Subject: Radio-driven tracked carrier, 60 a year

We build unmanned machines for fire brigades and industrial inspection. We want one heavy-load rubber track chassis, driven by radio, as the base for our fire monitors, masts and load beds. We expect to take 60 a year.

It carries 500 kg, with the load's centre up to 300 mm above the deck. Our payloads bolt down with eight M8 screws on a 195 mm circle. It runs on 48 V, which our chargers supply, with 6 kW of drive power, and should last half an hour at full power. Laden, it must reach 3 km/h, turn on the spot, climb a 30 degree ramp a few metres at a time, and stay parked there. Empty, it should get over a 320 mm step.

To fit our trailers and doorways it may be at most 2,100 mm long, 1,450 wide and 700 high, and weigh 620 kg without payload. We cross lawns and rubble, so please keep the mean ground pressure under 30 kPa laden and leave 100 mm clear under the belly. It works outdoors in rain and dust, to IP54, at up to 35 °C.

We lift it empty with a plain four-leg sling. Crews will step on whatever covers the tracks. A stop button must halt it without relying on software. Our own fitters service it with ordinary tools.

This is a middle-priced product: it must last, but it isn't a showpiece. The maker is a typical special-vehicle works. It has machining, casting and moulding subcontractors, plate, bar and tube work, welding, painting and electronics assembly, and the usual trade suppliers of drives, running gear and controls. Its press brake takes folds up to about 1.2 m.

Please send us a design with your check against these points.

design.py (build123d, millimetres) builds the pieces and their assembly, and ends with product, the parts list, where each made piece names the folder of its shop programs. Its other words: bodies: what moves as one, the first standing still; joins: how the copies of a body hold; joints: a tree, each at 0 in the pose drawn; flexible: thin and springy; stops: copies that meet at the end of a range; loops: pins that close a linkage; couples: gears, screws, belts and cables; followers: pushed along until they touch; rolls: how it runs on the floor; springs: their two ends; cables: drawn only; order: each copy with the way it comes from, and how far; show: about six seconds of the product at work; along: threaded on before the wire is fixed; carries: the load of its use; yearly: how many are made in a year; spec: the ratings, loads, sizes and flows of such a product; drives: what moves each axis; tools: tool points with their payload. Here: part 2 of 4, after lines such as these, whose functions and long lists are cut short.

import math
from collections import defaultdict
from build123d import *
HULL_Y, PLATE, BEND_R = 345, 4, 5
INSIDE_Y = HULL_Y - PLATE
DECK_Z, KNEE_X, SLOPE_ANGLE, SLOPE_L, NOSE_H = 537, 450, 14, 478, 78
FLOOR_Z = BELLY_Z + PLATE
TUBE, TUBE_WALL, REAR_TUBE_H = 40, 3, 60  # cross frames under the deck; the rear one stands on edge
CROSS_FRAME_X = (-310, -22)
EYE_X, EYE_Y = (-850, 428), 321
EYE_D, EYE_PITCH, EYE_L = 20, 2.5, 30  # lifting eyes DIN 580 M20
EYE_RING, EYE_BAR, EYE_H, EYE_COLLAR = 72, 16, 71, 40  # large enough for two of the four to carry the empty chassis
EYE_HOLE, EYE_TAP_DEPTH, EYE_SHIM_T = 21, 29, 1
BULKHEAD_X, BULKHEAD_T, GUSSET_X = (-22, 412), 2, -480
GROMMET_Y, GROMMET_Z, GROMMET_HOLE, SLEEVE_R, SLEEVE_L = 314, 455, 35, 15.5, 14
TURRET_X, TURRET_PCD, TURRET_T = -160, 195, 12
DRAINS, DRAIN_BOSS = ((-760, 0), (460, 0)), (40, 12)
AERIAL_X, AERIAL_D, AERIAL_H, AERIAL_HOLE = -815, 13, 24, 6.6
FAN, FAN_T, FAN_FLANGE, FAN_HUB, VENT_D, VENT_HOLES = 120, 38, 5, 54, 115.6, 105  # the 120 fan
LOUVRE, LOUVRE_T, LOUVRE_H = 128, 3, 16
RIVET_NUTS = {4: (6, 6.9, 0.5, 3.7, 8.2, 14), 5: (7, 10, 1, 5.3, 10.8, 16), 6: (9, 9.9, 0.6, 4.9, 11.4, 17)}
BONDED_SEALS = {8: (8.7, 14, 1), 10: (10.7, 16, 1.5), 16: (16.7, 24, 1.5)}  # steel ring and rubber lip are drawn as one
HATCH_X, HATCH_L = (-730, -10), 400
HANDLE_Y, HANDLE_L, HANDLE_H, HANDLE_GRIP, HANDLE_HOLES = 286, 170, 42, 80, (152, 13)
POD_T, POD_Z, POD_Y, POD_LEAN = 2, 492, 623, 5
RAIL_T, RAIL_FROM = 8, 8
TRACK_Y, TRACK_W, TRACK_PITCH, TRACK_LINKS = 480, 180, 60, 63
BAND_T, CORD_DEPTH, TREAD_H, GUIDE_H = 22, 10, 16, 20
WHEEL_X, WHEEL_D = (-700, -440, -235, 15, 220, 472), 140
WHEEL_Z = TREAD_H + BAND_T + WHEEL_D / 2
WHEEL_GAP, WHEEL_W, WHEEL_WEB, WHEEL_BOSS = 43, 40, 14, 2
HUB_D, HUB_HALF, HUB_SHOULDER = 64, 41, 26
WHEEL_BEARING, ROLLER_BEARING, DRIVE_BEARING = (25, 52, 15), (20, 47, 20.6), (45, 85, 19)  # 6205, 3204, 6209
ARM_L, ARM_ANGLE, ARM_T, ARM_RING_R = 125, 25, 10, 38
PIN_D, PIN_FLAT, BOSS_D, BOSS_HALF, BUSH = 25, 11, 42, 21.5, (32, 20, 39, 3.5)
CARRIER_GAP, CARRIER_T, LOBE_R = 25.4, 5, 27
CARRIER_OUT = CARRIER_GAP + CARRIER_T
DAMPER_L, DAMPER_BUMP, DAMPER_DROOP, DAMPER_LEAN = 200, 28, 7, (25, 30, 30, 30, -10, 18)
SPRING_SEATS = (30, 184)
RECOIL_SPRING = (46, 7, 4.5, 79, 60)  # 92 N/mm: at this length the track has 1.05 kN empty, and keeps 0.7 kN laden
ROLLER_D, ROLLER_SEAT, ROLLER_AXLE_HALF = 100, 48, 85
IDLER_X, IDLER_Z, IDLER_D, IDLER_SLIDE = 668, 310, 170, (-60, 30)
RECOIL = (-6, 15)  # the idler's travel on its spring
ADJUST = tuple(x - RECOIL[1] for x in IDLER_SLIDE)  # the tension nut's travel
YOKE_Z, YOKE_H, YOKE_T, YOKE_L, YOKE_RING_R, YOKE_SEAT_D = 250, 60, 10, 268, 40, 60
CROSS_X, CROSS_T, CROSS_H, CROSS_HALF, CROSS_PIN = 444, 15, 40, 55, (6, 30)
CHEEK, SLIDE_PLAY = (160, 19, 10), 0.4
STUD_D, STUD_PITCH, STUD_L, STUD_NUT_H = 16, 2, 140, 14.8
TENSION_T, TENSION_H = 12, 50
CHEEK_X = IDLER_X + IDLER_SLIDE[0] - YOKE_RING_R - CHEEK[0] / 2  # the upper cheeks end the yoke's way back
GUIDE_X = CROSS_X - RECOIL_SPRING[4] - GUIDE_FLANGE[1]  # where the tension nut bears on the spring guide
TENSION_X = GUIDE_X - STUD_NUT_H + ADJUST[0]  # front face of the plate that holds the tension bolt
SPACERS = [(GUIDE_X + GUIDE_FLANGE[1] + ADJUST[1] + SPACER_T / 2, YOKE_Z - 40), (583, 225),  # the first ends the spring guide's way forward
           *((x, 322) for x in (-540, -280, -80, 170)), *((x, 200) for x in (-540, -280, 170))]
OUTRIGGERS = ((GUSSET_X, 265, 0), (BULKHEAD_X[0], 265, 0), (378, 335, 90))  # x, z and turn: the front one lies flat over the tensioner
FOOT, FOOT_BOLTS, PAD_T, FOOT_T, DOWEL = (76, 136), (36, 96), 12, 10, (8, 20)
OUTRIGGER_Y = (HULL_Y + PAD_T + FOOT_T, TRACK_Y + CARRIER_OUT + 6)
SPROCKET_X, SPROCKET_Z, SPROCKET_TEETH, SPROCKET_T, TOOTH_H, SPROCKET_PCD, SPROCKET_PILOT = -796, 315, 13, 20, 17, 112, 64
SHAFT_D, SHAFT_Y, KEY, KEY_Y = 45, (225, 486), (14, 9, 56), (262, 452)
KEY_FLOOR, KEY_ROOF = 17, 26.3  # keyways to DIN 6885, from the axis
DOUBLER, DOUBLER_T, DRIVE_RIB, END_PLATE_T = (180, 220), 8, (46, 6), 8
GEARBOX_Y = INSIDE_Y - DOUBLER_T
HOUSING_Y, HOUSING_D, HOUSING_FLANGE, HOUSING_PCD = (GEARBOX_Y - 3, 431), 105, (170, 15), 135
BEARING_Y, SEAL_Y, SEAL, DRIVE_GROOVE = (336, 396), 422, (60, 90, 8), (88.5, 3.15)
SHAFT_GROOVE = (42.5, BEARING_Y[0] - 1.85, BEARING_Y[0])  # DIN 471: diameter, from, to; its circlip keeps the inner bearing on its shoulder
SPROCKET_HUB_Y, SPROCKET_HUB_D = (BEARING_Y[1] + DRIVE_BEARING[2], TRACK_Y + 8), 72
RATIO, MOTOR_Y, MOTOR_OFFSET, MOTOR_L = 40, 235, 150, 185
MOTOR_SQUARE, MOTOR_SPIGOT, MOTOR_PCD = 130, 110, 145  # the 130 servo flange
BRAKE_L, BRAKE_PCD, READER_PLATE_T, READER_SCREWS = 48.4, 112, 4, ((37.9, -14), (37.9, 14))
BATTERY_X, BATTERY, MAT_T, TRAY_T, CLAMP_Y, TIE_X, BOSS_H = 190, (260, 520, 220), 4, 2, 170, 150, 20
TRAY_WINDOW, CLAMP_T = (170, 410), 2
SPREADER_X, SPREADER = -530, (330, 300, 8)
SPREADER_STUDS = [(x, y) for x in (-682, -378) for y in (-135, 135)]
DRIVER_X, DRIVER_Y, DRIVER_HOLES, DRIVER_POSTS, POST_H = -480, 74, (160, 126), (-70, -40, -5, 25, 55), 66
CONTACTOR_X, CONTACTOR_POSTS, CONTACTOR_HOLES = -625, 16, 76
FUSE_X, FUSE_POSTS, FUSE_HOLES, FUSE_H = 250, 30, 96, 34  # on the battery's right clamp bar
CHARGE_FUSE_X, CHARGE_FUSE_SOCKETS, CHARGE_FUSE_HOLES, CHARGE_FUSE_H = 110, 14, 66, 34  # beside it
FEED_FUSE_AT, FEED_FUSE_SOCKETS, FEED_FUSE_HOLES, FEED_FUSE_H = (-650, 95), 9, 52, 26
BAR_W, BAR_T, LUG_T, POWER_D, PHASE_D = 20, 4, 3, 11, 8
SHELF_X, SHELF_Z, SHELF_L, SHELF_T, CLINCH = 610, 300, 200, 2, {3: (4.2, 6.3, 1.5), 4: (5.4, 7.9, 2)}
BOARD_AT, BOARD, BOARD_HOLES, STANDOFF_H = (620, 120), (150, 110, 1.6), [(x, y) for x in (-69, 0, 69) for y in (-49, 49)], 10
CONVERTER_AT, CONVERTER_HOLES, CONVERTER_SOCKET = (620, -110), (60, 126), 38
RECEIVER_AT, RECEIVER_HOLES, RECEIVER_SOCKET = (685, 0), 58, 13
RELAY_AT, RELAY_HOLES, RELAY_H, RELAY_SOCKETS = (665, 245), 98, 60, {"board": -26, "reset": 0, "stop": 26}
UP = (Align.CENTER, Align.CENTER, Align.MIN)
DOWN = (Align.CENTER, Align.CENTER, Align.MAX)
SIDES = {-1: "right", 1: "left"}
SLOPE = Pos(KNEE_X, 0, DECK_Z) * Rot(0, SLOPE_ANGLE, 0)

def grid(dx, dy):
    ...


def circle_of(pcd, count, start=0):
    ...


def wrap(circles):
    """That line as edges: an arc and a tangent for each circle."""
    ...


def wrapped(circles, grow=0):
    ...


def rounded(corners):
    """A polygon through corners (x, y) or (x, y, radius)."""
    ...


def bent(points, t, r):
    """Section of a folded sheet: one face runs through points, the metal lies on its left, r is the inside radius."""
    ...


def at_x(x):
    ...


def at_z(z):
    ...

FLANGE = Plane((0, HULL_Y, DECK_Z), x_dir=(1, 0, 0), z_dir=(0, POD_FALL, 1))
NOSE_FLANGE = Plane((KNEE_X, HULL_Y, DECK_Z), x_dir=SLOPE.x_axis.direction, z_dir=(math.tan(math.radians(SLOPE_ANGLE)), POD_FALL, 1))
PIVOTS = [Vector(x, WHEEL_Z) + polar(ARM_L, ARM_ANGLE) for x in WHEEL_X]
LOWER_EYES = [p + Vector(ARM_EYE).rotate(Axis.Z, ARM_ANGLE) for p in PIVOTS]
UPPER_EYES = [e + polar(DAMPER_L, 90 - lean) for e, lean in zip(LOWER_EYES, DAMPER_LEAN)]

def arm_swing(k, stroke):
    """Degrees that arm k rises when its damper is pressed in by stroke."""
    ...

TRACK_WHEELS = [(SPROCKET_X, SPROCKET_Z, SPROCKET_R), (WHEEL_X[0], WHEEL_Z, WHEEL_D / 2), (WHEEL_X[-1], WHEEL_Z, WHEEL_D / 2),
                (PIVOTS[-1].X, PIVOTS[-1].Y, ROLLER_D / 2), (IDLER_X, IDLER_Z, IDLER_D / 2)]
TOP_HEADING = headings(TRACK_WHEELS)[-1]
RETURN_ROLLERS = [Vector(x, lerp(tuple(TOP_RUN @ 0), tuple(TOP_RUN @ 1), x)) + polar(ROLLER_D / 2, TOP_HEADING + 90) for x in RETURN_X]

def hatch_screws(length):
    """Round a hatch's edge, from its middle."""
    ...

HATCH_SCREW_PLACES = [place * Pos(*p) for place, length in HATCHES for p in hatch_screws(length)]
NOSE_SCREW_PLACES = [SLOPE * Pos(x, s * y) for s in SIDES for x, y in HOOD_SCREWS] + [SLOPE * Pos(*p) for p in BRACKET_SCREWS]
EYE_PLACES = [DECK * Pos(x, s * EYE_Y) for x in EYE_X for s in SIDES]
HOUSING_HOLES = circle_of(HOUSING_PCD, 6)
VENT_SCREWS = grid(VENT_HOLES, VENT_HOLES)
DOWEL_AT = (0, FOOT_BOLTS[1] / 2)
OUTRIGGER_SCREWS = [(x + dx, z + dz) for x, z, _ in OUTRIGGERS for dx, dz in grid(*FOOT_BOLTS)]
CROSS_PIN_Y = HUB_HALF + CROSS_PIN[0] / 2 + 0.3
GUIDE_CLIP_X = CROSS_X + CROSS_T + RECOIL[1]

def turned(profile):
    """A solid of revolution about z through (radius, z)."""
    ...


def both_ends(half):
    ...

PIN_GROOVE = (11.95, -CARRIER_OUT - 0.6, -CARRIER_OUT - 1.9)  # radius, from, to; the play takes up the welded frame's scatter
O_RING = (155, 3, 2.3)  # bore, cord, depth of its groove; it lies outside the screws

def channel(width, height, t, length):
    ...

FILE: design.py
def make_battery_tray():
    with BuildPart() as tray:
        add(channel(BATTERY[1] + 4 * TRAY_T + 2, 30, TRAY_T, BATTERY[0]))
        with BuildSketch():
            RectangleRounded(*TRAY_WINDOW, 20)
        extrude(amount=TRAY_T, mode=Mode.SUBTRACT)
    return tray.part


def make_battery_mat():
    with BuildPart() as mat:
        with BuildSketch():
            RectangleRounded(BATTERY[0] - 4, BATTERY[1] - 4, 8)
            RectangleRounded(*TRAY_WINDOW, 20, mode=Mode.SUBTRACT)
        extrude(amount=MAT_T)
    return mat.part


FUSE_STUDS = [(x - BATTERY_X + s * holes / 2, 0) for x, holes in ((FUSE_X, FUSE_HOLES), (CHARGE_FUSE_X, CHARGE_FUSE_HOLES)) for s in SIDES]


def make_clamp_bar():
    with BuildPart() as bar:
        add(channel(50, 20, CLAMP_T, 2 * TIE_X + 26))
        with Locations((-TIE_X, 0), (TIE_X, 0)):
            Hole(4.5)
        with Locations(FUSE_STUDS):
            Hole(2.5)
    return bar.part


def make_tie_boss():
    return turned([(4, 0), (12, 0), (12, BOSS_H - 1), (11, BOSS_H), (4, BOSS_H)])  # M8


DRIVER_SCREWS = [(DRIVER_X + x, s * DRIVER_Y + y) for s in SIDES for x, y in grid(*DRIVER_HOLES)]
SWITCHGEAR_SCREWS = [(CONTACTOR_X, s * CONTACTOR_HOLES / 2) for s in SIDES] + [(FEED_FUSE_AT[0] + s * FEED_FUSE_HOLES / 2, FEED_FUSE_AT[1]) for s in SIDES]


def make_heat_spreader():
    with BuildPart() as plate:
        with BuildSketch():
            with Locations((SPREADER_X, 0)):
                RectangleRounded(*SPREADER[:2], 8)
        extrude(amount=SPREADER[2])
        for places, d in ((SPREADER_STUDS, 9.5), (DRIVER_SCREWS + SWITCHGEAR_SCREWS, 5)):
            with Locations(places):
                Hole(d / 2)
    return plate.part


def bus_bar(stem):
    """Joins the like poles of the two drivers; with a stem, it reaches back to the contactor. Epoxy powder insulates all but its contact faces."""
    with BuildPart() as bar:
        with BuildSketch():
            RectangleRounded(BAR_W, 2 * DRIVER_Y + BAR_W + 4, 4)
            if stem:
                with Locations((-(stem + 12) / 2, 0)):
                    RectangleRounded(stem + 12, BAR_W, 4)
            with Locations((0, -DRIVER_Y), (0, DRIVER_Y), (-stem, 0)):
                Circle(4.5, mode=Mode.SUBTRACT)
        extrude(amount=BAR_T)
    return bar.part


def make_plus_bar():
    return bus_bar(DRIVER_X + DRIVER_POSTS[0] - CONTACTOR_X - CONTACTOR_POSTS)


def make_minus_bar():
    return bus_bar(0)


BOARD_SCREWS = [(BOARD_AT[0] + x, BOARD_AT[1] + y) for x, y in BOARD_HOLES]
CONVERTER_SCREWS = [(CONVERTER_AT[0] + x, CONVERTER_AT[1] + y) for x, y in grid(*CONVERTER_HOLES)]
RECEIVER_SCREWS = [(RECEIVER_AT[0], RECEIVER_AT[1] + s * RECEIVER_HOLES / 2) for s in SIDES]
RELAY_SCREWS = [(RELAY_AT[0], RELAY_AT[1] + s * RELAY_HOLES / 2) for s in SIDES]
SHELF_NUTS = {3: BOARD_SCREWS + RECEIVER_SCREWS, 4: CONVERTER_SCREWS + RELAY_SCREWS}


def make_shelf():
    x0, x1 = SHELF_X - SHELF_L / 2, SHELF_X + SHELF_L / 2
    with BuildPart() as shelf:
        with BuildSketch(Plane.XZ):
            add(bent([(x1, -20), (x1, 0), (x0, 0), (x0, -20)], SHELF_T, 2))
        extrude(amount=INSIDE_Y, both=True)
        for d, places in SHELF_NUTS.items():
            with Locations(places):
                Hole(CLINCH[d][0] / 2, SHELF_T + 1)
    return shelf.part


def make_control_board():
    with BuildPart() as board:
        Box(*BOARD, align=UP)
        with Locations(BOARD_HOLES):
            Hole(1.6)
    return board.part


# ---------------------------------------------------------------- bought: standard parts
def ring(bore, outside, height):
    with BuildPart() as part:
        Cylinder(outside / 2, height, align=UP)
        Hole(bore / 2)
    return part.part


def screw(d, length, head, high, key=0, dome=False):
    """Socket cap or button screw; without a key size, a hexagon bolt that is head across flats."""
    with BuildPart() as part:
        with BuildSketch(Plane.XZ):
            with BuildLine():
                shank = [(0, high), (0, -length), (d / 2 - 0.6, -length), (d / 2, 0.6 - length), (d / 2, 0), (head / 2, 0)]
                if dome:
                    Polyline(*shank, (head / 2, 0.15 * high))
                    RadiusArc((head / 2, 0.15 * high), (0.6 * key, high), -0.6 * head)
                    Line((0.6 * key, high), (0, high))
                else:
                    Polyline(*shank, (head / 2, high), close=True)
            make_face()
        revolve(axis=Axis.Z)
        with BuildSketch(at_z(high)):
            RegularPolygon((key or head) / 2, 6, major_radius=False)
        extrude(amount=-0.55 * high if key else -high, mode=Mode.SUBTRACT if key else Mode.ADD)
    return part.part


def cap_screw(d, length):
    return screw(d, length, {3: 5.5, 4: 7, 5: 8.5, 6: 10, 8: 13, 10: 16}[d], d, {3: 2.5, 4: 3, 5: 4, 6: 5, 8: 6, 10: 8}[d])


def button_screw(d, length):
    return screw(d, length, {3: 5.7, 4: 7.6, 5: 9.5, 6: 10.5, 8: 14}[d], 0.55 * d, {3: 2, 4: 2.5, 5: 3, 6: 4, 8: 5}[d], dome=True)


def hex_bolt(d, length):
    return screw(d, length, 1.5 * d, 0.625 * d)


def flange_bolt(d, length):
    flats, high, flange, edge = {8: (13, 8.1, 18, 1.2), 12: (16, 11.5, 26.6, 1.8)}[d]
    with BuildPart() as part:
        add(screw(d, length, flats, high))
        Cylinder(flange / 2, edge, align=UP)
    return part.part


def rivet_nut(d):  # what is screwed on sits on its head; drawn as set, without the collar that it folds behind the sheet
    hole, head, high, start, _, length = RIVET_NUTS[d]
    neck = 0.58 * d
    return turned([(0, -length), (hole / 2, -length), (hole / 2, 0), (head / 2, 0), (head / 2, high), (neck, high), (neck, -start), (d / 2, -start), (d / 2, 1.2 - length), (0, 1.2 - length)])


def clinch_nut(d):
    shank, body, high = CLINCH[d]
    return turned([(d / 2, -0.9), (shank / 2, -0.9), (shank / 2, 0), (body / 2, 0), (body / 2, high), (d / 2, high)])


def make_weld_stud():
    return turned([(0, 0), (4.5, 0), (4.5, 1), (3.6, 1), (3.6, 2), (4, 2), (4, 19.25), (3.25, 20), (0, 20)])


def make_cable_tie():
    with BuildPart() as tie:
        Cylinder(SLEEVE_R + 1.3, 4.8)
        with Locations((0, -SLEEVE_R - 2.8)):
            Box(8, 5.6, 7.9)
        Hole(SLEEVE_R)
    return tie.part


def nut(d, flats, high, flange=0, collar=0):
    with BuildPart() as part:
        with BuildSketch():
            RegularPolygon(flats / 2, 6, major_radius=False)
        extrude(amount=high)
        if flange:
            Cylinder(flange / 2, 0.15 * d, align=UP)
        if collar:
            Cylinder(0.47 * flats, high + collar, align=UP)
        Hole(d / 2)
    return part.part


def rod(d, length):
    with BuildPart() as part:
        Cylinder(d / 2, length, align=DOWN)
    return part.part


def make_dowel():
    r, length = DOWEL[0] / 2, DOWEL[1]
    return turned([(0, 0), (r - 0.8, 0), (r, 0.8), (r, length - 0.8), (r - 0.8, length), (0, length)])


def make_clinch_stud():  # its head lies flush in the sheet
    return turned([(0, 0), (2.5, 0), (2.5, 14.4), (1.9, 15), (0, 15)])


def set_screw(d, length):
    with BuildPart() as part:
        Cylinder(d / 2, length, align=DOWN)
        with BuildSketch():
            RegularPolygon(d / 4, 6, major_radius=False)
        extrude(amount=-0.4 * length, mode=Mode.SUBTRACT)
    return part.part


def inner_ring(bore, outside, width):
    r, race = bore / 2, bore / 2 + 0.16 * (outside - bore)
    return turned([(r + 1, 0), (race, 0), (race, width), (r + 1, width), (r, width - 1), (r, 1)])


def outer_ring(bore, outside, width):
    r, race = outside / 2, bore / 2 + 0.16 * (outside - bore) + 0.2
    return turned([(r - 1, 0), (race, 0), (race, width), (r - 1, width), (r, width - 1), (r, 1)])


def circlip(bore, outside, t, gap):
    with BuildPart() as clip:
        with BuildSketch():
            Circle(outside / 2)
            Circle(bore / 2, mode=Mode.SUBTRACT)
            Rectangle(gap, outside, align=(Align.CENTER, Align.MAX), mode=Mode.SUBTRACT)
        extrude(amount=t)
    return clip.part


def make_pivot_bush():
    d, length, flange, t = BUSH
    return turned([(PIN_D / 2, t), (flange / 2, t), (flange / 2, 0), (d / 2, 0), (d / 2, t - length + 0.6), (d / 2 - 0.6, t - length), (PIN_D / 2, t - length)])


def make_shoulder_screw():
    return turned([(0, -13), (4, -13), (4, -2.8), (3.1, -2.8), (3.1, 0), (4.99, 0), (4.99, 16), (8, 16), (8, 23), (2.6, 23), (2.6, 19), (0, 19)])


def make_shaft_seal():
    r0, r1, w = SEAL[0] / 2, SEAL[1] / 2, SEAL[2]
    return turned([(r1, 0), (r1, w), (r0, w), (r0, w - 1), (r0 + 1, w - 2), (r0, 2), (r0 + 2.5, 1), (r0 + 2.5, w - 2), (r1 - 2, w - 2), (r1 - 2, 0)])


def make_o_ring():
    with BuildPart() as seal:
        Torus((O_RING[0] + O_RING[1]) / 2, O_RING[1] / 2)
    return seal.part


def make_key():
    with BuildPart() as key:
        with BuildSketch(Plane.YZ):
            SlotOverall(KEY[2], KEY[0], rotation=90)
        extrude(amount=KEY[1])
    return key.part


def make_eye_bolt():
    r, collar = EYE_D / 2, EYE_COLLAR / 2
    with BuildPart() as eye:
        add(turned([(0, -EYE_L), (r - 1.5, -EYE_L), (r, 1.5 - EYE_L), (r, 0), (collar, 0), (collar, 6), (4.5, 14), (0, 14)]))
        with Locations(Location((0, 0, EYE_H - EYE_RING / 2), (90, 0, 0))):
            Torus((EYE_RING - EYE_BAR) / 2, EYE_BAR / 2)
    return eye.part


def make_eye_shim():  # picked so that its eye comes tight in line with the sling; the deck's seam is ground flush beside it
    return ring(EYE_HOLE, EYE_COLLAR, EYE_SHIM_T)


def make_handle():
    end, grip, leg = HANDLE_L / 2, HANDLE_GRIP / 2, HANDLE_L / 2 - 22
    with BuildPart() as handle:
        with BuildSketch(Plane.XZ):
            add(rounded([(-leg, 0), (-grip - 2, HANDLE_H, 7), (grip + 2, HANDLE_H, 7), (leg, 0), (leg - 11, 0), (grip - 5, HANDLE_H - 10, 4), (5 - grip, HANDLE_H - 10, 4), (11 - leg, 0)]))
        extrude(amount=8, both=True)
        fillet([e for e in handle.edges() if abs(e.center().Y) > 7.9 and e.center().Z > 1], 3)
        with BuildSketch():
            with Locations((17 - end, 0), (end - 17, 0)):
                RectangleRounded(34, 24, 5)
            with Locations(grid(*HANDLE_HOLES)):
                Circle(2.25, mode=Mode.SUBTRACT)
        extrude(amount=4)
    return handle.part


def grommet(t):  # a tie draws its sleeve down on the cables and keeps pull off their plugs; the sleeve is drawn round
    r, lip = GROMMET_HOLE / 2, t / 2 + 1.6
    return turned([(r, t / 2), (20, t / 2), (20, lip), (14, lip), (14, -SLEEVE_L), (SLEEVE_R, -SLEEVE_L), (SLEEVE_R, -lip), (20, -lip), (20, -t / 2), (r, -t / 2)])


def make_drain_plug():
    with BuildPart() as plug:
        add(turned([(0, -12), (8, -12), (8, 0), (10.5, 0), (10.5, 3), (0, 3)]))
        with BuildSketch(at_z(3)):
            RegularPolygon(4, 6, major_radius=False)
        extrude(amount=-7.5, mode=Mode.SUBTRACT)
    return plug.part


def make_standoff():
    with BuildPart() as post:
        add(nut(3, 5.5, STANDOFF_H))
        Cylinder(1.5, 4, align=UP)
        Cylinder(1.5, 6, align=DOWN)
    return post.part


def make_terminal_cap():  # pushed over a terminal bolt's flange
    return turned([(8.7, 0), (10.5, 0), (10.5, 10.5, 2), (0, 10.5), (0, 9), (8.7, 9)])


LUG_L, RING_L, RING_T, FEED_D = 36, 24, 1, 4


def lug(cable, length=LUG_L, t=LUG_T):
    """Crimped cable lug for an M8 screw; the cable leaves along +x."""
    with BuildPart() as part:
        with BuildSketch():
            with Locations((5, 0)):
                SlotOverall(27, 17)
            Circle(4.2, mode=Mode.SUBTRACT)
        extrude(amount=t)
        with BuildSketch(at_x(14)):
            with Locations((0, cable / 2 + 0.5)):
                Circle(cable / 2 + 0.4)
        extrude(amount=length - 14)
    return part.part


# ---------------------------------------------------------------- bought: track
def make_track():
    pitch_line = wrap([(x, z, r + CORD_DEPTH) for x, z, r in TRACK_WHEELS])
    pitch = sum(e.length for e in pitch_line) / TRACK_LINKS

    def station(links):
        """On the inner face, so many links on from the sprocket's top tooth: x along the track, z out through it."""
        s = links * pitch
        for edge in pitch_line:
            if s <= edge.length:
                break
            s -= edge.length
        p, t = edge @ (s / edge.length), edge % (s / edge.length)
        return Plane((p.X, 0, p.Y), x_dir=(t.X, 0, t.Y), z_dir=(t.Y, 0, -t.X)).location * Pos(0, 0, -CORD_DEPTH)

    half, top = TRACK_W / 2, BAND_T + TREAD_H
    with BuildPart() as tread:  # crosswise bar, widest at its root
        with BuildSketch(at_z(BAND_T - 3)):
            Rectangle(27, TRACK_W - 4)
        with BuildSketch(at_z(top)):
            Rectangle(16, TRACK_W - 24)
        loft(ruled=True)
    with BuildPart() as guides:
        with BuildSketch(Plane.XZ):
            Polygon((-12, 3), (-6, -GUIDE_H), (6, -GUIDE_H), (12, 3), align=None)
        extrude(amount=WHEEL_GAP - 3, both=True)
        Box(30, 34, 3 * GUIDE_H, mode=Mode.SUBTRACT)
    with BuildPart() as track:
        with BuildSketch(Plane.XZ):
            add(wrapped(TRACK_WHEELS, BAND_T))
            add(wrapped(TRACK_WHEELS), mode=Mode.SUBTRACT)
        extrude(amount=half, both=True)
        with Locations([station(k) * Pos(0, 0, BAND_T / 2) for k in range(TRACK_LINKS)]):
            Box(28, SPROCKET_T + 6, BAND_T + 8, mode=Mode.SUBTRACT)
        with Locations([station(k + 0.5) for k in range(TRACK_LINKS)]):
            add([tread.part, guides.part])
    return track.part


# ---------------------------------------------------------------- bought: damper; z runs from the lower eye to the upper
BUFFER_H, BUFFER_SQUEEZE, CLEVIS_GAP, CLEVIS_TOP, SLEEVE_HALF = 16, 4, 5.3, 22, CARRIER_GAP - 0.3
TUBE_END = SPRING_SEATS[0] + BUFFER_H - BUFFER_SQUEEZE + DAMPER_BUMP


def make_damper_body():
    seat = SPRING_SEATS[1]
    with BuildPart() as body:
        add(turned([(5.05, TUBE_END), (14, TUBE_END), (14, seat), (23, seat), (23, seat + 3), (9, seat + 6), (0, seat + 6), (0, seat - 4), (11, seat - 4), (11, TUBE_END + 8), (5.05, TUBE_END + 8)]))
        with Locations(Location((0, 0, DAMPER_L), (90, 0, 0))):
            Cylinder(13, 24)
            Hole(8.02)
    return body.part


def make_damper_rod():
    piston = TUBE_END + 8 + DAMPER_DROOP
    return turned([(0, CLEVIS_TOP - 3), (5, CLEVIS_TOP - 3), (5, piston), (10.95, piston), (10.95, piston + 10), (0, piston + 10)])


def make_damper_foot():
    """Clevis and lower spring seat, screwed onto the rod."""
    seat = SPRING_SEATS[0]
    with BuildPart() as part:
        with BuildSketch(Plane.XZ):
            add(rounded([(-11, CLEVIS_TOP), (-11, -11, 10), (11, -11, 10), (11, CLEVIS_TOP)]))
        extrude(amount=CLEVIS_GAP + 8)
        with BuildSketch(Plane.XZ):
            add(rounded([(-11, CLEVIS_TOP), (-11, -11, 10), (11, -11, 10), (11, CLEVIS_TOP)]))
        extrude(amount=-2 * CLEVIS_GAP)
        Box(30, 2 * CLEVIS_GAP, 36, mode=Mode.SUBTRACT)
        for turn, d in ((-90, 10), (90, 8)):  # a plain and a tapped leg
            Cylinder(d / 2, 20, rotation=(turn, 0, 0), align=UP, mode=Mode.SUBTRACT)
        add(turned([(0, CLEVIS_TOP), (9, CLEVIS_TOP), (9, seat - 6), (23, seat - 3), (23, seat), (0, seat)]))
        with Locations((0, 0, seat)):
            Hole(5, seat - CLEVIS_TOP + 3)
    return part.part


def make_damper_sleeve():
    return turned(both_ends([(8, 12.2), (10, 12.2), (10, SLEEVE_HALF), (5.05, SLEEVE_HALF)]))


def make_bump_buffer():
    return turned([(5, 0), (13, 0), (13, 8), (11, BUFFER_H), (5, BUFFER_H)])


# ---------------------------------------------------------------- bought: gearbox, motor, brake and encoder
MOTOR_HOLES = circle_of(MOTOR_PCD, 4, 45)
GEARBOX_FACE, INPUT_SCREW, OUTPUT_SCREW = GEARBOX_Y - MOTOR_Y, 28, 75
GLANDS, GLAND_R = (90, 120, 150), 104  # the phase leads' places along the motor, and how far out they end


def make_gearbox_case():
    with BuildPart() as case:
        with BuildSketch():
            RectangleRounded(170, 170, 30)
        extrude(amount=66, both=True)
        with BuildSketch(at_z(-66)):
            with GridLocations(0, 22, 1, 7):  # cooling ribs
                Rectangle(120, 5)
        extrude(amount=-6)
        Cylinder(80, GEARBOX_FACE, align=UP)
        Cylinder(52, MOTOR_OFFSET, rotation=(0, 90, 0), align=UP)
        with BuildSketch(at_x(MOTOR_OFFSET)):
            RectangleRounded(MOTOR_SQUARE, MOTOR_SQUARE, 8)
        extrude(amount=-16)
        Cylinder(77, 116, mode=Mode.SUBTRACT)
        Cylinder(32.55, GEARBOX_FACE + 58, align=UP, mode=Mode.SUBTRACT)
        Cylinder(32.55, 72, align=DOWN, mode=Mode.SUBTRACT)
        for at, r in (((MOTOR_OFFSET - INPUT_SCREW, 0, 0), 4), ((0, 0, OUTPUT_SCREW), 6)):  # ways to the set screws
            with Locations(at):
                Cylinder(r, 170, rotation=(90, 0, 0), mode=Mode.SUBTRACT)
        Cylinder(19.05, MOTOR_OFFSET, rotation=(0, 90, 0), align=UP, mode=Mode.SUBTRACT)
        for face, recess, holes, d, deep in ((at_z(GEARBOX_FACE), HOUSING_D, HOUSING_HOLES, 10, 24), (at_x(MOTOR_OFFSET), MOTOR_SPIGOT, MOTOR_HOLES, 8, 17)):
            with Locations(face):
                Hole(recess / 2, 5)
                with Locations(holes):
                    Hole(d / 2, deep)
    return case.part


def make_gearbox_output():
    """Hollow shaft with the crown wheel."""
    end = GEARBOX_FACE - 6
    with BuildPart() as output:
        add(turned([(SHAFT_D / 2, -63.8), (32.5, -63.8), (32.5, -38), (74, -36), (74, -20), (40, -20), (32.5, -16), (32.5, end), (SHAFT_D / 2, end)]))
        Box(KEY_ROOF, KEY[0], 2 * end, align=(Align.MIN, Align.CENTER, Align.CENTER), mode=Mode.SUBTRACT)
        with Locations((0, 0, OUTPUT_SCREW)):
            Cylinder(4, 40, rotation=(0, 90, 0), align=UP, mode=Mode.SUBTRACT)
    return output.part


def make_gearbox_input():
    """Hollow shaft with the pinion; z = 0 is the motor's face."""
    with BuildPart() as pinion:
        add(turned([(0, -108), (13, -108), (19, -78), (19, -6), (11, -6), (11, -60), (0, -60)]))
        Box(13.8, 6, 60, align=(Align.MIN, Align.CENTER, Align.MAX), mode=Mode.SUBTRACT)
        with Locations((0, 0, -INPUT_SCREW)):
            Cylinder(3, 20, rotation=(-90, 0, 0), align=UP, mode=Mode.SUBTRACT)
    return pinion.part


def make_motor_stator():
    with BuildPart() as stator:
        with BuildSketch():
            RectangleRounded(MOTOR_SQUARE, MOTOR_SQUARE, 8)
            with Locations(MOTOR_HOLES):
                Circle(4.5, mode=Mode.SUBTRACT)
        extrude(amount=12)
        Cylinder(MOTOR_SPIGOT / 2 - 0.02, 4, align=DOWN)
        Cylinder(64, MOTOR_L, align=UP)
        with BuildSketch(at_z(20)):  # leaves the cooling fins
            with PolarLocations(62, 24):
                Rectangle(20, 10)
        extrude(amount=MOTOR_L - 40, mode=Mode.SUBTRACT)
        with Locations((0, 55, GLANDS[1])):  # terminal box
            Box(60, 37, 96, align=(Align.CENTER, Align.MIN, Align.CENTER))
        with Locations([Location((0, GLAND_R, z), (90, 0, 0)) for z in GLANDS]):
            Cylinder(9, 12, align=UP)
        with Locations((0, 80, GLANDS[1] + 48)):  # Hall and thermistor socket
            Cylinder(7, 12, align=UP)
        with Locations((0, 0, 22)):
            Cylinder(36.5, MOTOR_L - 44, align=UP, mode=Mode.SUBTRACT)
        Hole(12.53, MOTOR_L)
        with Locations(at_z(MOTOR_L)):
            with Locations(circle_of(BRAKE_PCD, 3, 30)):
                Hole(3, 14)
    return stator.part


ENCODER_Z, BRAKE_LEAD = MOTOR_L + BRAKE_L + READER_PLATE_T, 36


def make_motor_rotor():
    """Shaft and magnets, with both keys."""
    ring_z = ENCODER_Z + 0.5
    with BuildPart() as rotor:
        add(turned([(0, -57), (10.99, -57), (10.99, -5), (12.5, -5), (12.5, 22.2), (36, 22.2), (36, MOTOR_L - 22.2), (12.5, MOTOR_L - 22.2), (12.5, MOTOR_L), (9.99, MOTOR_L),
                    (9.99, ring_z), (7.49, ring_z), (7.49, ring_z + 19), (0, ring_z + 19)]))
        for z, length, top in ((-52, 40, 13.5), (MOTOR_L + 1, 18, 12.5)):
            with Locations((0, 0, z)):
                Box(top, 6, length, align=(Align.MIN, Align.CENTER, Align.MIN))
    return rotor.part


def make_brake_body():
    """Coil body with its armature plate, braked."""
    with BuildPart() as body:
        add(turned([(17.5, 9.1), (63.5, 9.1), (63.5, 16.2), (64, 16.2), (64, BRAKE_L - 1.3), (62.7, BRAKE_L), (40, BRAKE_L), (40, BRAKE_L - 0.8), (17.5, BRAKE_L - 0.8)]))
        with Locations(circle_of(BRAKE_PCD, 3, 30)):
            Cylinder(5, 10, align=UP)
            Hole(3.2)
        with Locations((0, 60, BRAKE_LEAD)):  # its socket
            Cylinder(5, 12, rotation=(-90, 0, 0), align=UP)
    return body.part


def make_brake_disc():
    with BuildPart() as disc:
        add(turned([(10, 0.05), (50, 0.05), (50, 9.05), (17, 9.05), (17, 20), (10, 20)]))
        Box(12.8, 6, 20, align=(Align.MIN, Align.CENTER, Align.MIN), mode=Mode.SUBTRACT)
    return disc.part


def make_encoder_reader():
    with BuildPart() as reader:
        with BuildSketch():
            with Locations((33.4, 0)):
                RectangleRounded(25, 35, 1.5)
        extrude(amount=10)
        with Locations([(x, y, 10) for x, y in READER_SCREWS]):
            CounterBoreHole(1.7, 2.9, 3.2)
        with Locations((45, 0, 5)):  # the cable's sleeve
            Cylinder(3.5, 5, rotation=(0, 90, 0), align=UP)
    return reader.part


def make_encoder_ring():
    with BuildPart() as part:
        add(turned([(7.5, 0), (20.37, 0), (20.37, 10), (13.5, 10), (13.5, 18), (7.5, 18)]))
        with Locations((0, 0, 14)):
            Cylinder(2, 14, rotation=(0, 90, 0), align=UP, mode=Mode.SUBTRACT)
    return part.part


# ---------------------------------------------------------------- bought: electrics
BATTERY_POSTS, POST_DEPTH = ((-30, -225), (30, -10)), 14

def boxed_unit(base, body, holes, hole, posts=(), post_h=0, sockets=()):
    """A housing on a mounting plate, with M8 terminal posts and round sockets (x, y, d) on top."""
    with BuildPart() as unit:
        with BuildSketch():
            RectangleRounded(*base[:2], 4)
            with Locations(holes):
                Circle(hole / 2, mode=Mode.SUBTRACT)
        extrude(amount=base[2])
        with BuildSketch():
            RectangleRounded(*body[:2], 5)
        extrude(amount=body[2])
        for x, y, d in sockets:
            with Locations((x, y, body[2])):
                Cylinder(d / 2, 8, align=UP)
        for x, y in posts:
            with Locations((x, y, post_h)):
                Cylinder(9, post_h - body[2], align=DOWN)
                Hole(4, POST_DEPTH + 2)
    return unit.part


DRIVER_H, DRIVER_SOCKETS = 52, {"hall": (76, -40), "encoder": (76, 40), "can in": (40, 40), "can out": (40, -40), "precharge": (10, -40)}


def make_driver():
    return boxed_unit((180, 140, 4.5), (176, 112, DRIVER_H), grid(*DRIVER_HOLES), 5.5, [(x, 0) for x in DRIVER_POSTS], POST_H, [(*p, 15) for p in DRIVER_SOCKETS.values()])


def make_contactor():
    return boxed_unit((30, CONTACTOR_HOLES + 14, 4.5), (58, 62, 56), [(0, s * CONTACTOR_HOLES / 2) for s in SIDES], 5.5, [(s * CONTACTOR_POSTS, 0) for s in SIDES], POST_H, [(0, 22, 10)])


def make_fuse_holder():
    return boxed_unit((FUSE_HOLES + 14, 34, 4.5), (82, 34, 24), [(s * FUSE_HOLES / 2, 0) for s in SIDES], 5.5, [(s * FUSE_POSTS, 0) for s in SIDES], FUSE_H)


def make_fuse():
    with BuildPart() as fuse:
        with BuildSketch():
            RectangleRounded(2 * FUSE_POSTS + 20, 19, 3)
            with Locations((-FUSE_POSTS, 0), (FUSE_POSTS, 0)):
                Circle(4.3, mode=Mode.SUBTRACT)
        extrude(amount=1)
        Box(30, 22, 9)
    return fuse.part


def make_feed_fuse():
    return boxed_unit((FEED_FUSE_HOLES + 14, 22, 4.5), (36, 22, FEED_FUSE_H), [(s * FEED_FUSE_HOLES / 2, 0) for s in SIDES], 5.5, sockets=[(s * FEED_FUSE_SOCKETS, 0, 12) for s in SIDES])


def make_charge_fuse():
    return boxed_unit((CHARGE_FUSE_HOLES + 14, 30, 4.5), (50, 30, CHARGE_FUSE_H), [(s * CHARGE_FUSE_HOLES / 2, 0) for s in SIDES], 5.5, sockets=[(s * CHARGE_FUSE_SOCKETS, 0, 12) for s in SIDES])


def make_safety_relay():
    return boxed_unit((45, RELAY_HOLES + 12, 2.5), (45, 84, RELAY_H), [(0, s * RELAY_HOLES / 2) for s in SIDES], 4.5, sockets=[(0, y, 12) for y in RELAY_SOCKETS.values()])


def make_converter():
    return boxed_unit((74, 140, 2.5), (74, 110, 32), grid(*CONVERTER_HOLES), 4.5, sockets=[(0, s * CONVERTER_SOCKET, 14) for s in SIDES])


def make_receiver():
    return boxed_unit((26, RECEIVER_HOLES + 10, 2), (28, 46, 14), [(0, s * RECEIVER_HOLES / 2) for s in SIDES], 3.4, sockets=[(0, s * RECEIVER_SOCKET, 8) for s in SIDES])


BATTERY_SOCKETS = {"charge": (-90, -100), "bms": (0, 230)}
BATTERY_HANDLE_X, BATTERY_HANDLE = 105, (150, 55, 14)


def make_battery():
    top = BATTERY[2]
    with BuildPart() as pack:
        with BuildSketch():
            RectangleRounded(*BATTERY[:2], 10)
        extrude(amount=top)
        length, high, bar = BATTERY_HANDLE
        with BuildSketch(*(at_x(s * BATTERY_HANDLE_X) for s in SIDES)):  # for two people or a sling
            with Locations((0, top)):
                RectangleRounded(length, 2 * high, 2 * bar)
                RectangleRounded(length - 2 * bar, 2 * (high - bar), bar, mode=Mode.SUBTRACT)
        extrude(amount=bar / 2, both=True)
        with Locations([(x, y, top) for x, y in BATTERY_SOCKETS.values()]):
            Cylinder(11, 10, align=UP)
        with Locations([(x, y, top + 10) for x, y in BATTERY_POSTS]):
            Cylinder(10, 10, align=DOWN)
            Hole(4, POST_DEPTH + 2)
    return pack.part


def panel_unit(d, front, depth):
    """A body that goes through a panel hole from the front; front is its profile outside the panel."""
    return turned([(0, -depth), (d / 2, -depth), (d / 2, 0), *front])


def make_stop_button():
    return panel_unit(22, [(14.75, 0), (14.75, 11), (10, 11), (10, 20), (20, 20), (20, 30, 3), (12, 37, 10), (0, 39)], 22)


def make_stop_contacts():
    with BuildPart() as block:
        with Locations((0, 0, -14)):
            Box(30, 38, 33, align=DOWN)
        Hole(11, 22)
    return block.part


def make_reset_button():
    return panel_unit(22, [(14, 0), (14, 1.5), (9, 2.5), (0, 2.5)], 36)


def make_charge_socket():
    return panel_unit(24, [(16, 0), (16, 4), (14, 4), (14, 18), (0, 18)], 26)


def make_aerial():
    return panel_unit(6.35, [(AERIAL_D / 2, 0), (AERIAL_D / 2, 3), (3, 4), (3, AERIAL_H / 2), (AERIAL_D / 2, AERIAL_H / 2, 2), (AERIAL_D / 2, AERIAL_H, 4), (0, AERIAL_H)], 14)


ISOLATOR_DEPTH, ISOLATOR_POSTS = 50, 15


def make_isolator():
    with BuildPart() as switch:
        add(panel_unit(52, [(34, 0), (34, 8), (24, 14), (0, 14)], ISOLATOR_DEPTH))
        with Locations((0, 0, 14)):
            Box(14, 50, 18, align=UP)
        with Locations([(s * ISOLATOR_POSTS, 0, -ISOLATOR_DEPTH) for s in SIDES]):
            Hole(4, POST_DEPTH + 2)
    return switch.part


# ---------------------------------------------------------------- bought: cooling
FAN_STRUT = 4.5


def make_fan_frame():
    """The air leaves at z = 0, between the struts."""
    with BuildPart() as frame:
        with BuildSketch(Plane.XY, at_z(FAN_T - FAN_FLANGE)):
            RectangleRounded(FAN, FAN, 6)
        extrude(amount=FAN_FLANGE)
        with Locations(VENT_SCREWS):
            Cylinder(5, FAN_T, align=UP)
            Hole(2.15)
        Cylinder(FAN / 2 - 0.2, FAN_T, align=UP)
        Hole(VENT_D / 2)
        with BuildSketch():
            Circle(FAN_HUB / 2)
            Rectangle(VENT_D + 2, FAN_STRUT)
            Rectangle(FAN_STRUT, VENT_D + 2)
        extrude(amount=FAN_STRUT)
    return frame.part


def make_fan_rotor():  # its blades are drawn flat
    low, high = FAN_STRUT + 0.4, FAN_T - 0.5
    with BuildPart() as rotor:
        with Locations((0, 0, (low + high) / 2)):
            with PolarLocations(FAN / 3, 5):
                Box(FAN / 3, 44, 1.5, rotation=(40, 0, 0))
            Cylinder(VENT_D / 2 - 1.5, high - low, mode=Mode.INTERSECT)
            Cylinder(FAN_HUB / 2, high - low)
    return rotor.part


def make_louvre():  # y is up; drawn without its filter mat and seal
    with BuildPart() as louvre:
        with Locations((0, 0, LOUVRE_H - 6)):
            with GridLocations(0, 11, 1, 10):
                Box(LOUVRE, 1.5, 14, rotation=(45, 0, 0))
        Cylinder(VENT_D / 2 + 1, LOUVRE_H, align=UP, mode=Mode.INTERSECT)
        add(ring(VENT_D, VENT_D + 6, LOUVRE_H))
        with BuildSketch():
            RectangleRounded(LOUVRE, LOUVRE, 8)
            Circle(VENT_D / 2, mode=Mode.SUBTRACT)
            with Locations(VENT_SCREWS):
                Circle(2.25, mode=Mode.SUBTRACT)
        extrude(amount=LOUVRE_T)
    return louvre.part


# ---------------------------------------------------------------- where each copy goes
places = defaultdict(list)
bodies, joins, joints, stops, loops, couples, followers, springs, drives, cables = {"hull": []}, [], [], [], [], [], [], [], [], []
X, Y, Z = Vector(1, 0, 0), Vector(0, 1, 0), Vector(0, 0, 1)
FLIP = Rot(180, 0, 0)


def put(piece, place, body=None):
    """Adds a copy and gives its name."""
    places[piece].append(place)
    name = f"{piece}-{len(places[piece])}"
    if body:
        bodies.setdefault(body, []).append(name)
    return name


def step(names, way=None, travel=0, **more):
    names = [names] if isinstance(names, str) else list(names)
    return {"put": names, **({"from": list(way), "travel": travel} if way else {}), **more}


def along(names, *moves):
    return step(names, path=[list(m) for m in moves])


def group(name, steps):
    return {"group": name, "steps": steps}


def join(kind, name, *others):
    joins.extend([name, other, kind] for other in others)


def locked(screws, thread):
    """Screws that turn or shake are set with medium thread lock."""
    join("glue", thread, *screws)
    return screws


def rivet_nuts(d, sheet, at):
    nuts = [put(f"Rivet nut M{d}", p) for p in at]
    join("crimp", sheet, *nuts)
    return nuts


def joint(name, on, place, kind="hinge", axis=Y, **more):
    joints.append({"name": name, "type": kind, "on": on, "moves": name, "at": list(place.position), "axis": list(axis), **more})


def across(s, x, y, z):
    """At y from the middle on side s, with z pointing outboard and x forward."""
    return Plane((x, s * y, z), x_dir=X, z_dir=Y * s).location


def upright(s, x, y, z):
    """The same place, with y pointing up on both sides."""
    return across(s, x, y, z) * Rot(0, 0, 90 + 90 * s)


def on_track(s, p):
    return across(s, p.X, TRACK_Y, p.Y)


def up(z):
    return Pos(0, 0, z)


def way_of(place):
    return place.z_axis.direction


def sided(s, place, flat=False):
    """A place on the left side, taken to side s. A flat piece is turned over; a screw still points into its hole."""
    other = lambda v: Vector(v.X, s * v.Y, v.Z)
    return Plane(other(place.position), x_dir=other(place.x_axis.direction), z_dir=other(way_of(place)) * (s if flat else 1)).location


def hull_weldment():
    belly, bow, deck = (put(n, Location()) for n in ("Belly plate", "Bow plate", "Deck"))
    tray = put("Battery tray", Pos(BATTERY_X, 0, FLOOR_Z))
    bosses = [put("Tie boss", Pos(BATTERY_X + x, y, FLOOR_Z)) for x, y in grid(2 * TIE_X, 2 * CLAMP_Y)]
    bosses += [put("Drain boss", Pos(x, y, FLOOR_Z - DRAIN_BOSS[1])) for x, y in DRAINS] + [put("Weld stud", Pos(x, y, FLOOR_Z)) for x, y in SPREADER_STUDS]
    join("weld", belly, bow, tray, *bosses)
    steps, sides = [step(belly), step(bow, X, 40), step([tray, *bosses], Z, 60)], []
    for s in SIDES:
        side = put("Hull side", Pos(0, s * (HULL_Y - PLATE / 2)))
        doubler = put("Doubler", across(s, SPROCKET_X, GEARBOX_Y, SPROCKET_Z))
        pads = [put("Frame pad", upright(s, x, HULL_Y, z)) for x, z, _ in OUTRIGGERS]
        rails = [put(n, sided(s, plane.location * up(-POD_T - RAIL_T / 2), flat=True)) for n, plane in (("Pod rail", FLANGE), ("Nose rail", NOSE_FLANGE))]
        gusset = put("Gusset", Pos(GUSSET_X, 0) * Rot(0, 0, 90 - 90 * s))
        rib = put("Drive rib", Pos(SPROCKET_X + (DOUBLER[0] + DRIVE_RIB[1]) / 2, 0) * Rot(0, 0, 90 - 90 * s))
        join("weld", side, doubler, *pads, *rails, belly, bow, deck, gusset, rib)
        join("weld", doubler, belly, rib)
        join("weld", rib, belly, deck)
        join("weld", gusset, belly, deck)
        name = f"{SIDES[s]} hull side"
        steps += [group(name, [step(side), step(doubler, Y * -s, 30), step(pads + rails, Y * s, 30)]), step("@" + name, Y * s, 60), step([gusset, rib], Y * -s, 60)]
        sides.append(side)
    bulkheads = [put("Bulkhead", Pos(x, 0)) for x in BULKHEAD_X]
    shelf = put("Shelf", up(SHELF_Z))
    for plate in bulkheads:
        join("weld", plate, belly, *sides)
    join("weld", shelf, *sides)
    clinched = [put(f"Clinch nut M{d}", Pos(*p, SHELF_Z - SHELF_T) * FLIP) for d, at in SHELF_NUTS.items() for p in at]
    join("press", shelf, *clinched)
    under = DECK_Z - PLATE
    frames = [put(n, across(1, x, -INSIDE_Y, under - h / 2)) for n, x, h in zip(("Rear frame", "Cross frame"), CROSS_FRAME_X, (REAR_TUBE_H, TUBE))]
    frames += [put("Eye frame", across(1, x, TUBE / 2 - EYE_Y, under - TUBE / 2)) for x in EYE_X]
    blocks = [put("Lifting block", place * up(-PLATE)) for place in EYE_PLACES]
    turret = put("Turret ring", Pos(TURRET_X, 0, under))
    join("weld", deck, turret, *frames, *blocks, belly, bow)
    for k, block in enumerate(blocks):
        join("weld", block, frames[2 + k // 2], sides[k % 2])
    for frame in frames[:2]:
        join("weld", frame, *sides)
    for plate, frame in zip(bulkheads, frames[1::2]):
        join("weld", plate, frame)
    level = sum(len(hatch_screws(HATCH_L)) for _ in HATCH_X)
    nuts = rivet_nuts(5, deck, HATCH_SCREW_PLACES) + rivet_nuts(6, deck, NOSE_SCREW_PLACES)
    return steps + [group("shelf", [step(shelf), step(clinched, -Z, 10)]), step("@shelf", Z, 420), step(bulkheads, Z, 420),
                    group("deck", [step(deck), step(turret, -Z, 50), step(frames, -Z, 60), step(blocks, -Z, 60)]), step("@deck", Z, 80),
                    step(nuts[:level], Z, 25), step(nuts[level:], way_of(SLOPE), 25)]  # the rivet nuts are set after painting


def wheel_set(name, on, hub, place, wheel):
    """Two bearings, the axle and twin wheels in a hub; each nut clamps a wheel and an inner ring. Gives the steps, and the joint with a wheel of it."""
    ends, out = (place, place * FLIP), way_of(place)
    axle = put("Wheel axle", place, name)
    rings = [[put("Wheel bearing outer ring", p * up(HUB_SHOULDER), on), put("Wheel bearing inner ring", p * up(HUB_SHOULDER), name)] for p in ends]
    wheels = [put(wheel, p * up(WHEEL_GAP), name) for p in ends]
    nuts = [put("Axle nut", p * up(WHEEL_GAP + WHEEL_WEB), name) for p in ends]
    for outer, inner in rings:
        join("press", outer, hub)
        join("press", inner, axle)
    joint(name, on, place)
    steps = [step(rings[1], -out, 30), step(axle, out, 130), step(rings[0], out, 60)]
    return steps + [step(part, way, 50) for pair in (wheels, nuts) for part, way in zip(pair, (out, -out))], [[name, wheels[0]]]


def locked_pin(piece, place):
    out = way_of(place)
    pin, clip = put(piece, place), put("Pin circlip", place * up(PIN_GROOVE[2] + 0.05))
    join("snap", clip, pin)
    return pin, [step(pin, out, 180), step(clip, -out, 70)]


def roller_pair(name, place):
    """An axle through both carriers with a roller on each end. Gives the steps and the rollers."""
    axle, steps = locked_pin("Roller axle", place)
    rollers = []
    for label, p in ((f"{name} outer", place), (f"{name} inner", place * FLIP)):
        out = way_of(p)
        roller = put("Roller", p * up(WHEEL_GAP), label)
        rings = [put("Roller bearing outer ring", p * up(ROLLER_SEAT), label), put("Roller bearing inner ring", p * up(ROLLER_SEAT))]
        clip = put("Roller circlip", p * up(ROLLER_SEAT - 1.8), label)
        join("press", rings[0], roller)
        join("snap", clip, roller)
        joint(label, "hull", p)
        steps += [group(label, [step(roller), step(rings, -out, 40), step(clip, -out, 20)]), step("@" + label, out, 60),
                  step(put("Axle nut", p * up(ROLLER_SEAT + ROLLER_BEARING[2])), out, 30)]
        rollers.append([label, roller])
    return steps, rollers


def suspension(s, k, frame):
    """Arm, twin wheels and damper of station k. Gives the steps and the wheels."""
    out, (arm, wheel, damper, stroke) = Y * s, (f"{SIDES[s]} {part} {k + 1}" for part in ("arm", "wheel", "damper", "stroke"))
    pivot, centre, lower, upper = (on_track(s, p) for p in (PIVOTS[k], Vector(WHEEL_X[k], WHEEL_Z), LOWER_EYES[k], UPPER_EYES[k]))
    plate = put("Arm plate", Pos(pivot.position) * Rot(0, -ARM_ANGLE, 0), arm)
    hub, boss = put("Wheel hub", centre, arm), put("Pivot boss", pivot, arm)
    bushes = [put("Pivot bush", p * up(BOSS_HALF), arm) for p in (pivot, pivot * FLIP)]
    eye_bush = put("Eye bush", lower * up(-ARM_T / 2), arm)
    join("weld", plate, hub, boss)
    join("press", boss, *bushes)
    join("press", plate, eye_bush)
    swing = [arm_swing(k, -DAMPER_DROOP), arm_swing(k, DAMPER_BUMP)]
    joint(arm, "hull", pivot, range=swing, holds_by="load")  # it rides between the ground's push and its spring
    wheel_steps, wheels = wheel_set(wheel, arm, hub, centre, "Road wheel")

    strut = Pos(lower.position) * Rot(0, DAMPER_LEAN[k], 0) * Rot(0, 0, 90 - 90 * s)
    lean = way_of(strut)
    body, piston, sleeve = put("Damper body", strut, damper), put("Damper rod", strut, stroke), put("Damper sleeve", upper)
    buffer, spring = put("Bump buffer", strut * up(SPRING_SEATS[0]), stroke), put("Spring" if 0 < k < len(WHEEL_X) - 1 else "End spring", strut * up(SPRING_SEATS[0]))
    foot, shoulder = put("Damper foot", strut, stroke), put("Shoulder screw", lower * up(-CLEVIS_GAP), stroke)
    locked([shoulder, piston], foot)
    joint(damper, "hull", upper)
    joint(stroke, damper, strut, "slide", lean, range=[-DAMPER_DROOP, DAMPER_BUMP])
    loops.append({"between": [stroke, arm], "at": list(lower.position), "axis": list(Y)})
    springs.append({"copy": spring, "from": [stroke, list((strut * up(SPRING_SEATS[0])).position)], "to": [damper, list((strut * up(SPRING_SEATS[1])).position)]})
    stops.extend([{"joint": arm, "at": swing[0], "between": [piston, body]}, {"joint": arm, "at": swing[1], "between": [hub, frame]}])
    bolt, bolt_nut = put("Damper bolt", upper * up(CARRIER_OUT)), put("Damper nut", upper * FLIP * up(CARRIER_OUT))
    locked([bolt], bolt_nut)

    steps = [group(damper, [step([body, piston, sleeve, buffer]), step(spring, -lean, 150), step(foot, -lean, 30)]),
             group(arm, [step(plate), step([hub, boss], out, 60), step([bushes[0], eye_bush], out, 30), step(bushes[1], -out, 30),
                         step("@" + damper, lean, 60), step(shoulder, out, 40), *wheel_steps]),
             step("@" + arm, -Z, 320), step(bolt, out, 90), step(bolt_nut, -out, 30)]
    if k < len(WHEEL_X) - 1:
        return steps + locked_pin("Pivot pin", pivot)[1], wheels
    ramp_steps, rollers = roller_pair(f"{SIDES[s]} ramp roller", pivot)
    return steps + ramp_steps, wheels + rollers


def idler(s, plate, spacer):
    """A self-locking nut on a fixed bolt pushes the spring guide forward, and the recoil spring the idler's yoke. Gives the steps and the wheels."""
    out, (slide, yoke, wheel, adjuster) = Y * s, (f"{SIDES[s]} {part}" for part in ("tensioner", "recoil", "idler", "tension nut"))
    centre = on_track(s, Vector(IDLER_X, IDLER_Z))
    on_bolt = lambda x: Plane((x, s * TRACK_Y, YOKE_Z), x_dir=Z, z_dir=X).location
    bolt = put("Tension bolt", on_bolt(TENSION_X - TENSION_T) * FLIP * Rot(0, 0, 30))
    tension_nut = put("Tension nut", on_bolt(GUIDE_X) * FLIP, adjuster)
    guide, clip = put("Spring guide", on_bolt(GUIDE_X), slide), put("Guide circlip", on_bolt(GUIDE_CLIP_X), slide)
    seats = [on_bolt(x) for x in (CROSS_X - RECOIL_SPRING[4], CROSS_X)]
    spring, head, hub = put("Recoil spring", seats[0]), put("Cross head", seats[1], yoke), put("Idler hub", centre, yoke)
    bars = [put("Yoke bar", Pos(centre.position + out * (k * (HUB_HALF - YOKE_T / 2))), yoke) for k in SIDES]
    pins = [put("Spring pin", seats[1] * Pos(0, k * CROSS_PIN_Y, (CROSS_T - CROSS_PIN[1]) / 2), yoke) for k in SIDES]
    locked([bolt], plate)
    join("weld", hub, *bars)
    join("press", head, *pins)
    join("snap", clip, guide)
    turns = [360 * v / STUD_PITCH for v in ADJUST]
    joint(adjuster, "hull", on_bolt(GUIDE_X), "screw", X, pitch=STUD_PITCH, range=turns, after={yoke: RECOIL[1]})  # with a slack track the spring stands at its circlip
    joint(slide, "hull", on_bolt(GUIDE_X), "slide", X, range=list(ADJUST))
    joint(yoke, slide, seats[1], "slide", X, range=list(RECOIL), holds_by="load")  # it rides between the track's pull and its spring
    followers.append({"joint": slide, "between": [guide, tension_nut], "toward": -1})
    springs.append({"copy": spring, "from": [slide, list(seats[0].position)], "to": [yoke, list(seats[1].position)]})
    stops.extend([{"joint": adjuster, "at": turns[0], "between": [tension_nut, plate]}, {"joint": slide, "at": ADJUST[1], "between": [guide, spacer]},
                  {"joint": yoke, "at": RECOIL[0], "between": [head, guide]}, {"joint": yoke, "at": RECOIL[1], "between": [head, clip]}])
    wheel_steps, wheels = wheel_set(wheel, yoke, hub, centre, "Idler wheel")
    return [group(yoke, [step(hub), step(bars[0], -out, 30), step(bars[1], out, 30), *wheel_steps]), step("@" + yoke, X, 300), step(head, out, 130), step(pins, X, 40),
            group(slide, [step(guide), step(spring, X, 120)]), along("@" + slide, X * -86, out * 120), along(clip, X * 25, Z * 150),
            step(tension_nut, out, 120), along(bolt, X * -260, Z * 150)], wheels


def track_unit(s):
    """The welded frame with all that runs on it. Gives the steps and every wheel that the track touches."""
    out, name = Y * s, f"{SIDES[s]} track unit"
    inner, outer = (put(n, Pos(0, s * (TRACK_Y + k * (CARRIER_GAP + CARRIER_T / 2)))) for n, k in (("Inner carrier", -1), ("Outer carrier", 1)))
    tubes = [put("Outrigger", across(s, x, OUTRIGGER_Y[0], z) * Rot(0, 0, turn)) for x, z, turn in OUTRIGGERS]
    feet = [put("Outrigger foot", upright(s, x, HULL_Y + PAD_T, z)) for x, z, _ in OUTRIGGERS]
    tension = put("Tension plate", Plane((TENSION_X, s * TRACK_Y, YOKE_Z), x_dir=Z, z_dir=X).location)
    spacers = [put("Carrier spacer", Pos(x, s * TRACK_Y, z)) for x, z in SPACERS]
    for plate in (tension, *spacers):
        join("weld", plate, inner, outer)
    for tube, foot in zip(tubes, feet):
        join("weld", tube, foot, inner, outer)
    rails = [on_track(s, Vector(CHEEK_X, YOKE_Z + k * ((YOKE_H + CHEEK[1]) / 2 + SLIDE_PLAY))) for k in (-1, 1)]
    cheeks = [[put("Fork cheek", p * turn * up(CARRIER_OUT)) for p in rails] for turn in (FLIP, Location())]
    for plate, bars in zip((inner, outer), cheeks):
        join("weld", plate, *bars)
    steps = [step(inner), step(cheeks[0], -out, 30), step(tubes, out, 160), step(feet, -out, 30), step([tension, *spacers], out, 80), step(outer, out, 40), step(cheeks[1], out, 30)]
    more, wheels = idler(s, tension, spacers[0])
    for k in range(len(WHEEL_X)):
        steps, (more, found) = steps + more, suspension(s, k, outer)
        wheels += found
    for k, p in enumerate(RETURN_ROLLERS):
        steps, (more, found) = steps + more, roller_pair(f"{SIDES[s]} return roller {k + 1}", on_track(s, p))
        wheels += found
    screws, dowels = [put("Frame screw", across(s, x, OUTRIGGER_Y[0], z)) for x, z in OUTRIGGER_SCREWS], []
    for k, (x, z, _) in enumerate(OUTRIGGERS):
        pad = f"Frame pad-{len(feet) * (s > 0) + k + 1}"
        locked(screws[4 * k:4 * k + 4], pad)
        dowels.append(put("Frame dowel", upright(s, x, HULL_Y, z) * Pos(*DOWEL_AT)))
        join("press", dowels[-1], pad)
    return [group(name, steps + more), step(dowels, out, 30), step("@" + name, out, 250), along(screws, out * 55, X * 60, Z * 400)], wheels


def motor_face(s):
    """z points to the motor's tail, y up."""
    return Plane((SPROCKET_X + MOTOR_OFFSET, s * MOTOR_Y, SPROCKET_Z), x_dir=Y, z_dir=X).location


def drive(s):
    """Gearbox, motor and output shaft. Gives the steps and the sprocket."""
    out, (track, rotor, motor, shaft_set) = Y * s, (f"{SIDES[s]} {part}" for part in ("track", "rotor", "motor", "output"))
    axis, face = across(s, SPROCKET_X, 0, SPROCKET_Z), motor_face(s)
    phased = axis * Rot(0, 0, -s * (TOP_HEADING - 90))
    case, crown, pinion = put("Gearbox case", axis * up(MOTOR_Y)), put("Gearbox output", phased * up(MOTOR_Y), track), put("Gearbox input", face, rotor)
    steps = [along([case, crown, pinion], out * -MOTOR_Y, X * 215, Z * 400)]

    housing, shaft = put("Drive housing", axis), put("Output shaft", phased, track)
    seal, o_ring = put("Shaft seal", axis * up(SEAL_Y)), put("O-ring", axis * up(HULL_Y + O_RING[2] / 2))
    rings = [[put("Drive bearing outer ring", axis * up(y)), put("Drive bearing inner ring", axis * up(y), track)] for y in BEARING_Y]
    clip = put("Drive circlip", axis * up(SPROCKET_HUB_Y[0] + 0.05))
    shaft_clip = put("Shaft circlip", phased * up(SHAFT_GROOVE[1]), track)
    keys = [put("Key", phased * Pos(KEY_FLOOR, 0, y), track) for y in KEY_Y]
    seats = [axis * Pos(p) * up(HULL_Y + HOUSING_FLANGE[1]) for p in HOUSING_HOLES]
    for outer, inner in rings:
        join("press", outer, housing)
        join("press", inner, shaft)
    join("press", seal, housing)
    join("snap", clip, housing)
    join("snap", shaft_clip, shaft)
    steps += [group(f"{shaft_set} shaft", [step(shaft), step(rings[0], -out, 140), step(shaft_clip, -out, 120), step(keys[0], phased.x_axis.direction, 20)]),
              group(shaft_set, [step(housing), step(o_ring, -out, 110), step(f"@{shaft_set} shaft", -out, 170), step(rings[1], out, 100),  # a sleeve presses on both rings at once
                                step(clip, out, 90), along(keys[1], phased.x_axis.direction * 8, out * 70), step(seal, out, 80)]),
              step("@" + shaft_set, out, 140), step([put("Bonded seal M10", p) for p in seats], out, 20),
              step(locked([put("Housing screw", p * up(BONDED_SEALS[10][2])) for p in seats], case), out, 60),
              along(locked([put("Output set screw", phased * Pos(SHAFT_D / 2 + 7.985, 0, MOTOR_Y + OUTPUT_SCREW) * Rot(0, 90, 0), track)], crown),
                    phased.x_axis.direction * 75, out * -MOTOR_Y, X * 215, Z * 400)]

    stator, armature = put("Motor stator", face), put("Motor rotor", face, rotor)
    tail = face * up(MOTOR_L)
    brake = [put("Brake body", tail), put("Brake disc", tail, rotor)]
    plate = put("Reader plate", tail * Rot(0, 0, 90) * up(BRAKE_L))
    reading = face * up(ENCODER_Z) * Rot(0, 0, 90)
    brake_screws = locked([put("Brake screw", reading * Pos(p)) for p in circle_of(BRAKE_PCD, 3, 60)], stator)
    encoder = [put("Encoder reader", reading), put("Encoder ring", face * up(ENCODER_Z + 0.5), rotor)]
    reader_screws = [put("Reader screw", reading * Pos(x, y, 6.8)) for x, y in READER_SCREWS]
    grub = locked([put("Encoder set screw", face * Pos(12.49, 0, ENCODER_Z + 14.5) * Rot(0, 90, 0), rotor)], encoder[1])
    steps += [group(motor, [step([stator, armature]), step(brake, X, 80), step(plate, X, 30), step(brake_screws, X, 70), step(encoder, X, 30), step(reader_screws, X, 20), step(grub, Y, 15)]),
              along("@" + motor, X * 60, out * -(MOTOR_Y - 40), X * -47, Z * 400),
              along(locked([put("Motor screw", face * Pos(p) * up(12)) for p in MOTOR_HOLES], case), X * 285, out * -200, X * -100, Z * 400),
              step(locked([put("Input set screw", face * Pos(0, 16.99, -INPUT_SCREW) * Rot(-90, 0, 0), rotor)], pinion), Z, 260)]

    hub, sprocket = put("Sprocket hub", phased, track), put("Sprocket", phased * up(TRACK_Y), track)
    bolts = locked([put("Sprocket bolt", phased * Pos(p) * up(TRACK_Y + SPROCKET_T / 2), track) for p in circle_of(SPROCKET_PCD, 6)], hub)
    end = phased * up(SPROCKET_HUB_Y[1])
    cap, centre_bolt = put("End plate", end, track), put("Sprocket bolt", end * up(END_PLATE_T), track)
    locked([centre_bolt], shaft)
    join("glue", cap, hub, centre_bolt)  # flange sealant keeps water out of the keyway
    steps += [step(hub, out, 90), step(cap, out, 20), step(centre_bolt, out, 50), step(sprocket, out, 40), step(bolts, out, 50)]

    joint(track, "hull", axis * up(BEARING_Y[1]))
    joint(rotor, "hull", face, axis=X)
    couples.append({"follows": rotor, "drive": track, "ratio": RATIO * s, "between": [pinion, crown], "unit": True})
    drives.append({"joint": track, "by": [stator, armature], "rated": 345, "peak": 690, "speed": 450, "brake": True})
    return steps, sprocket
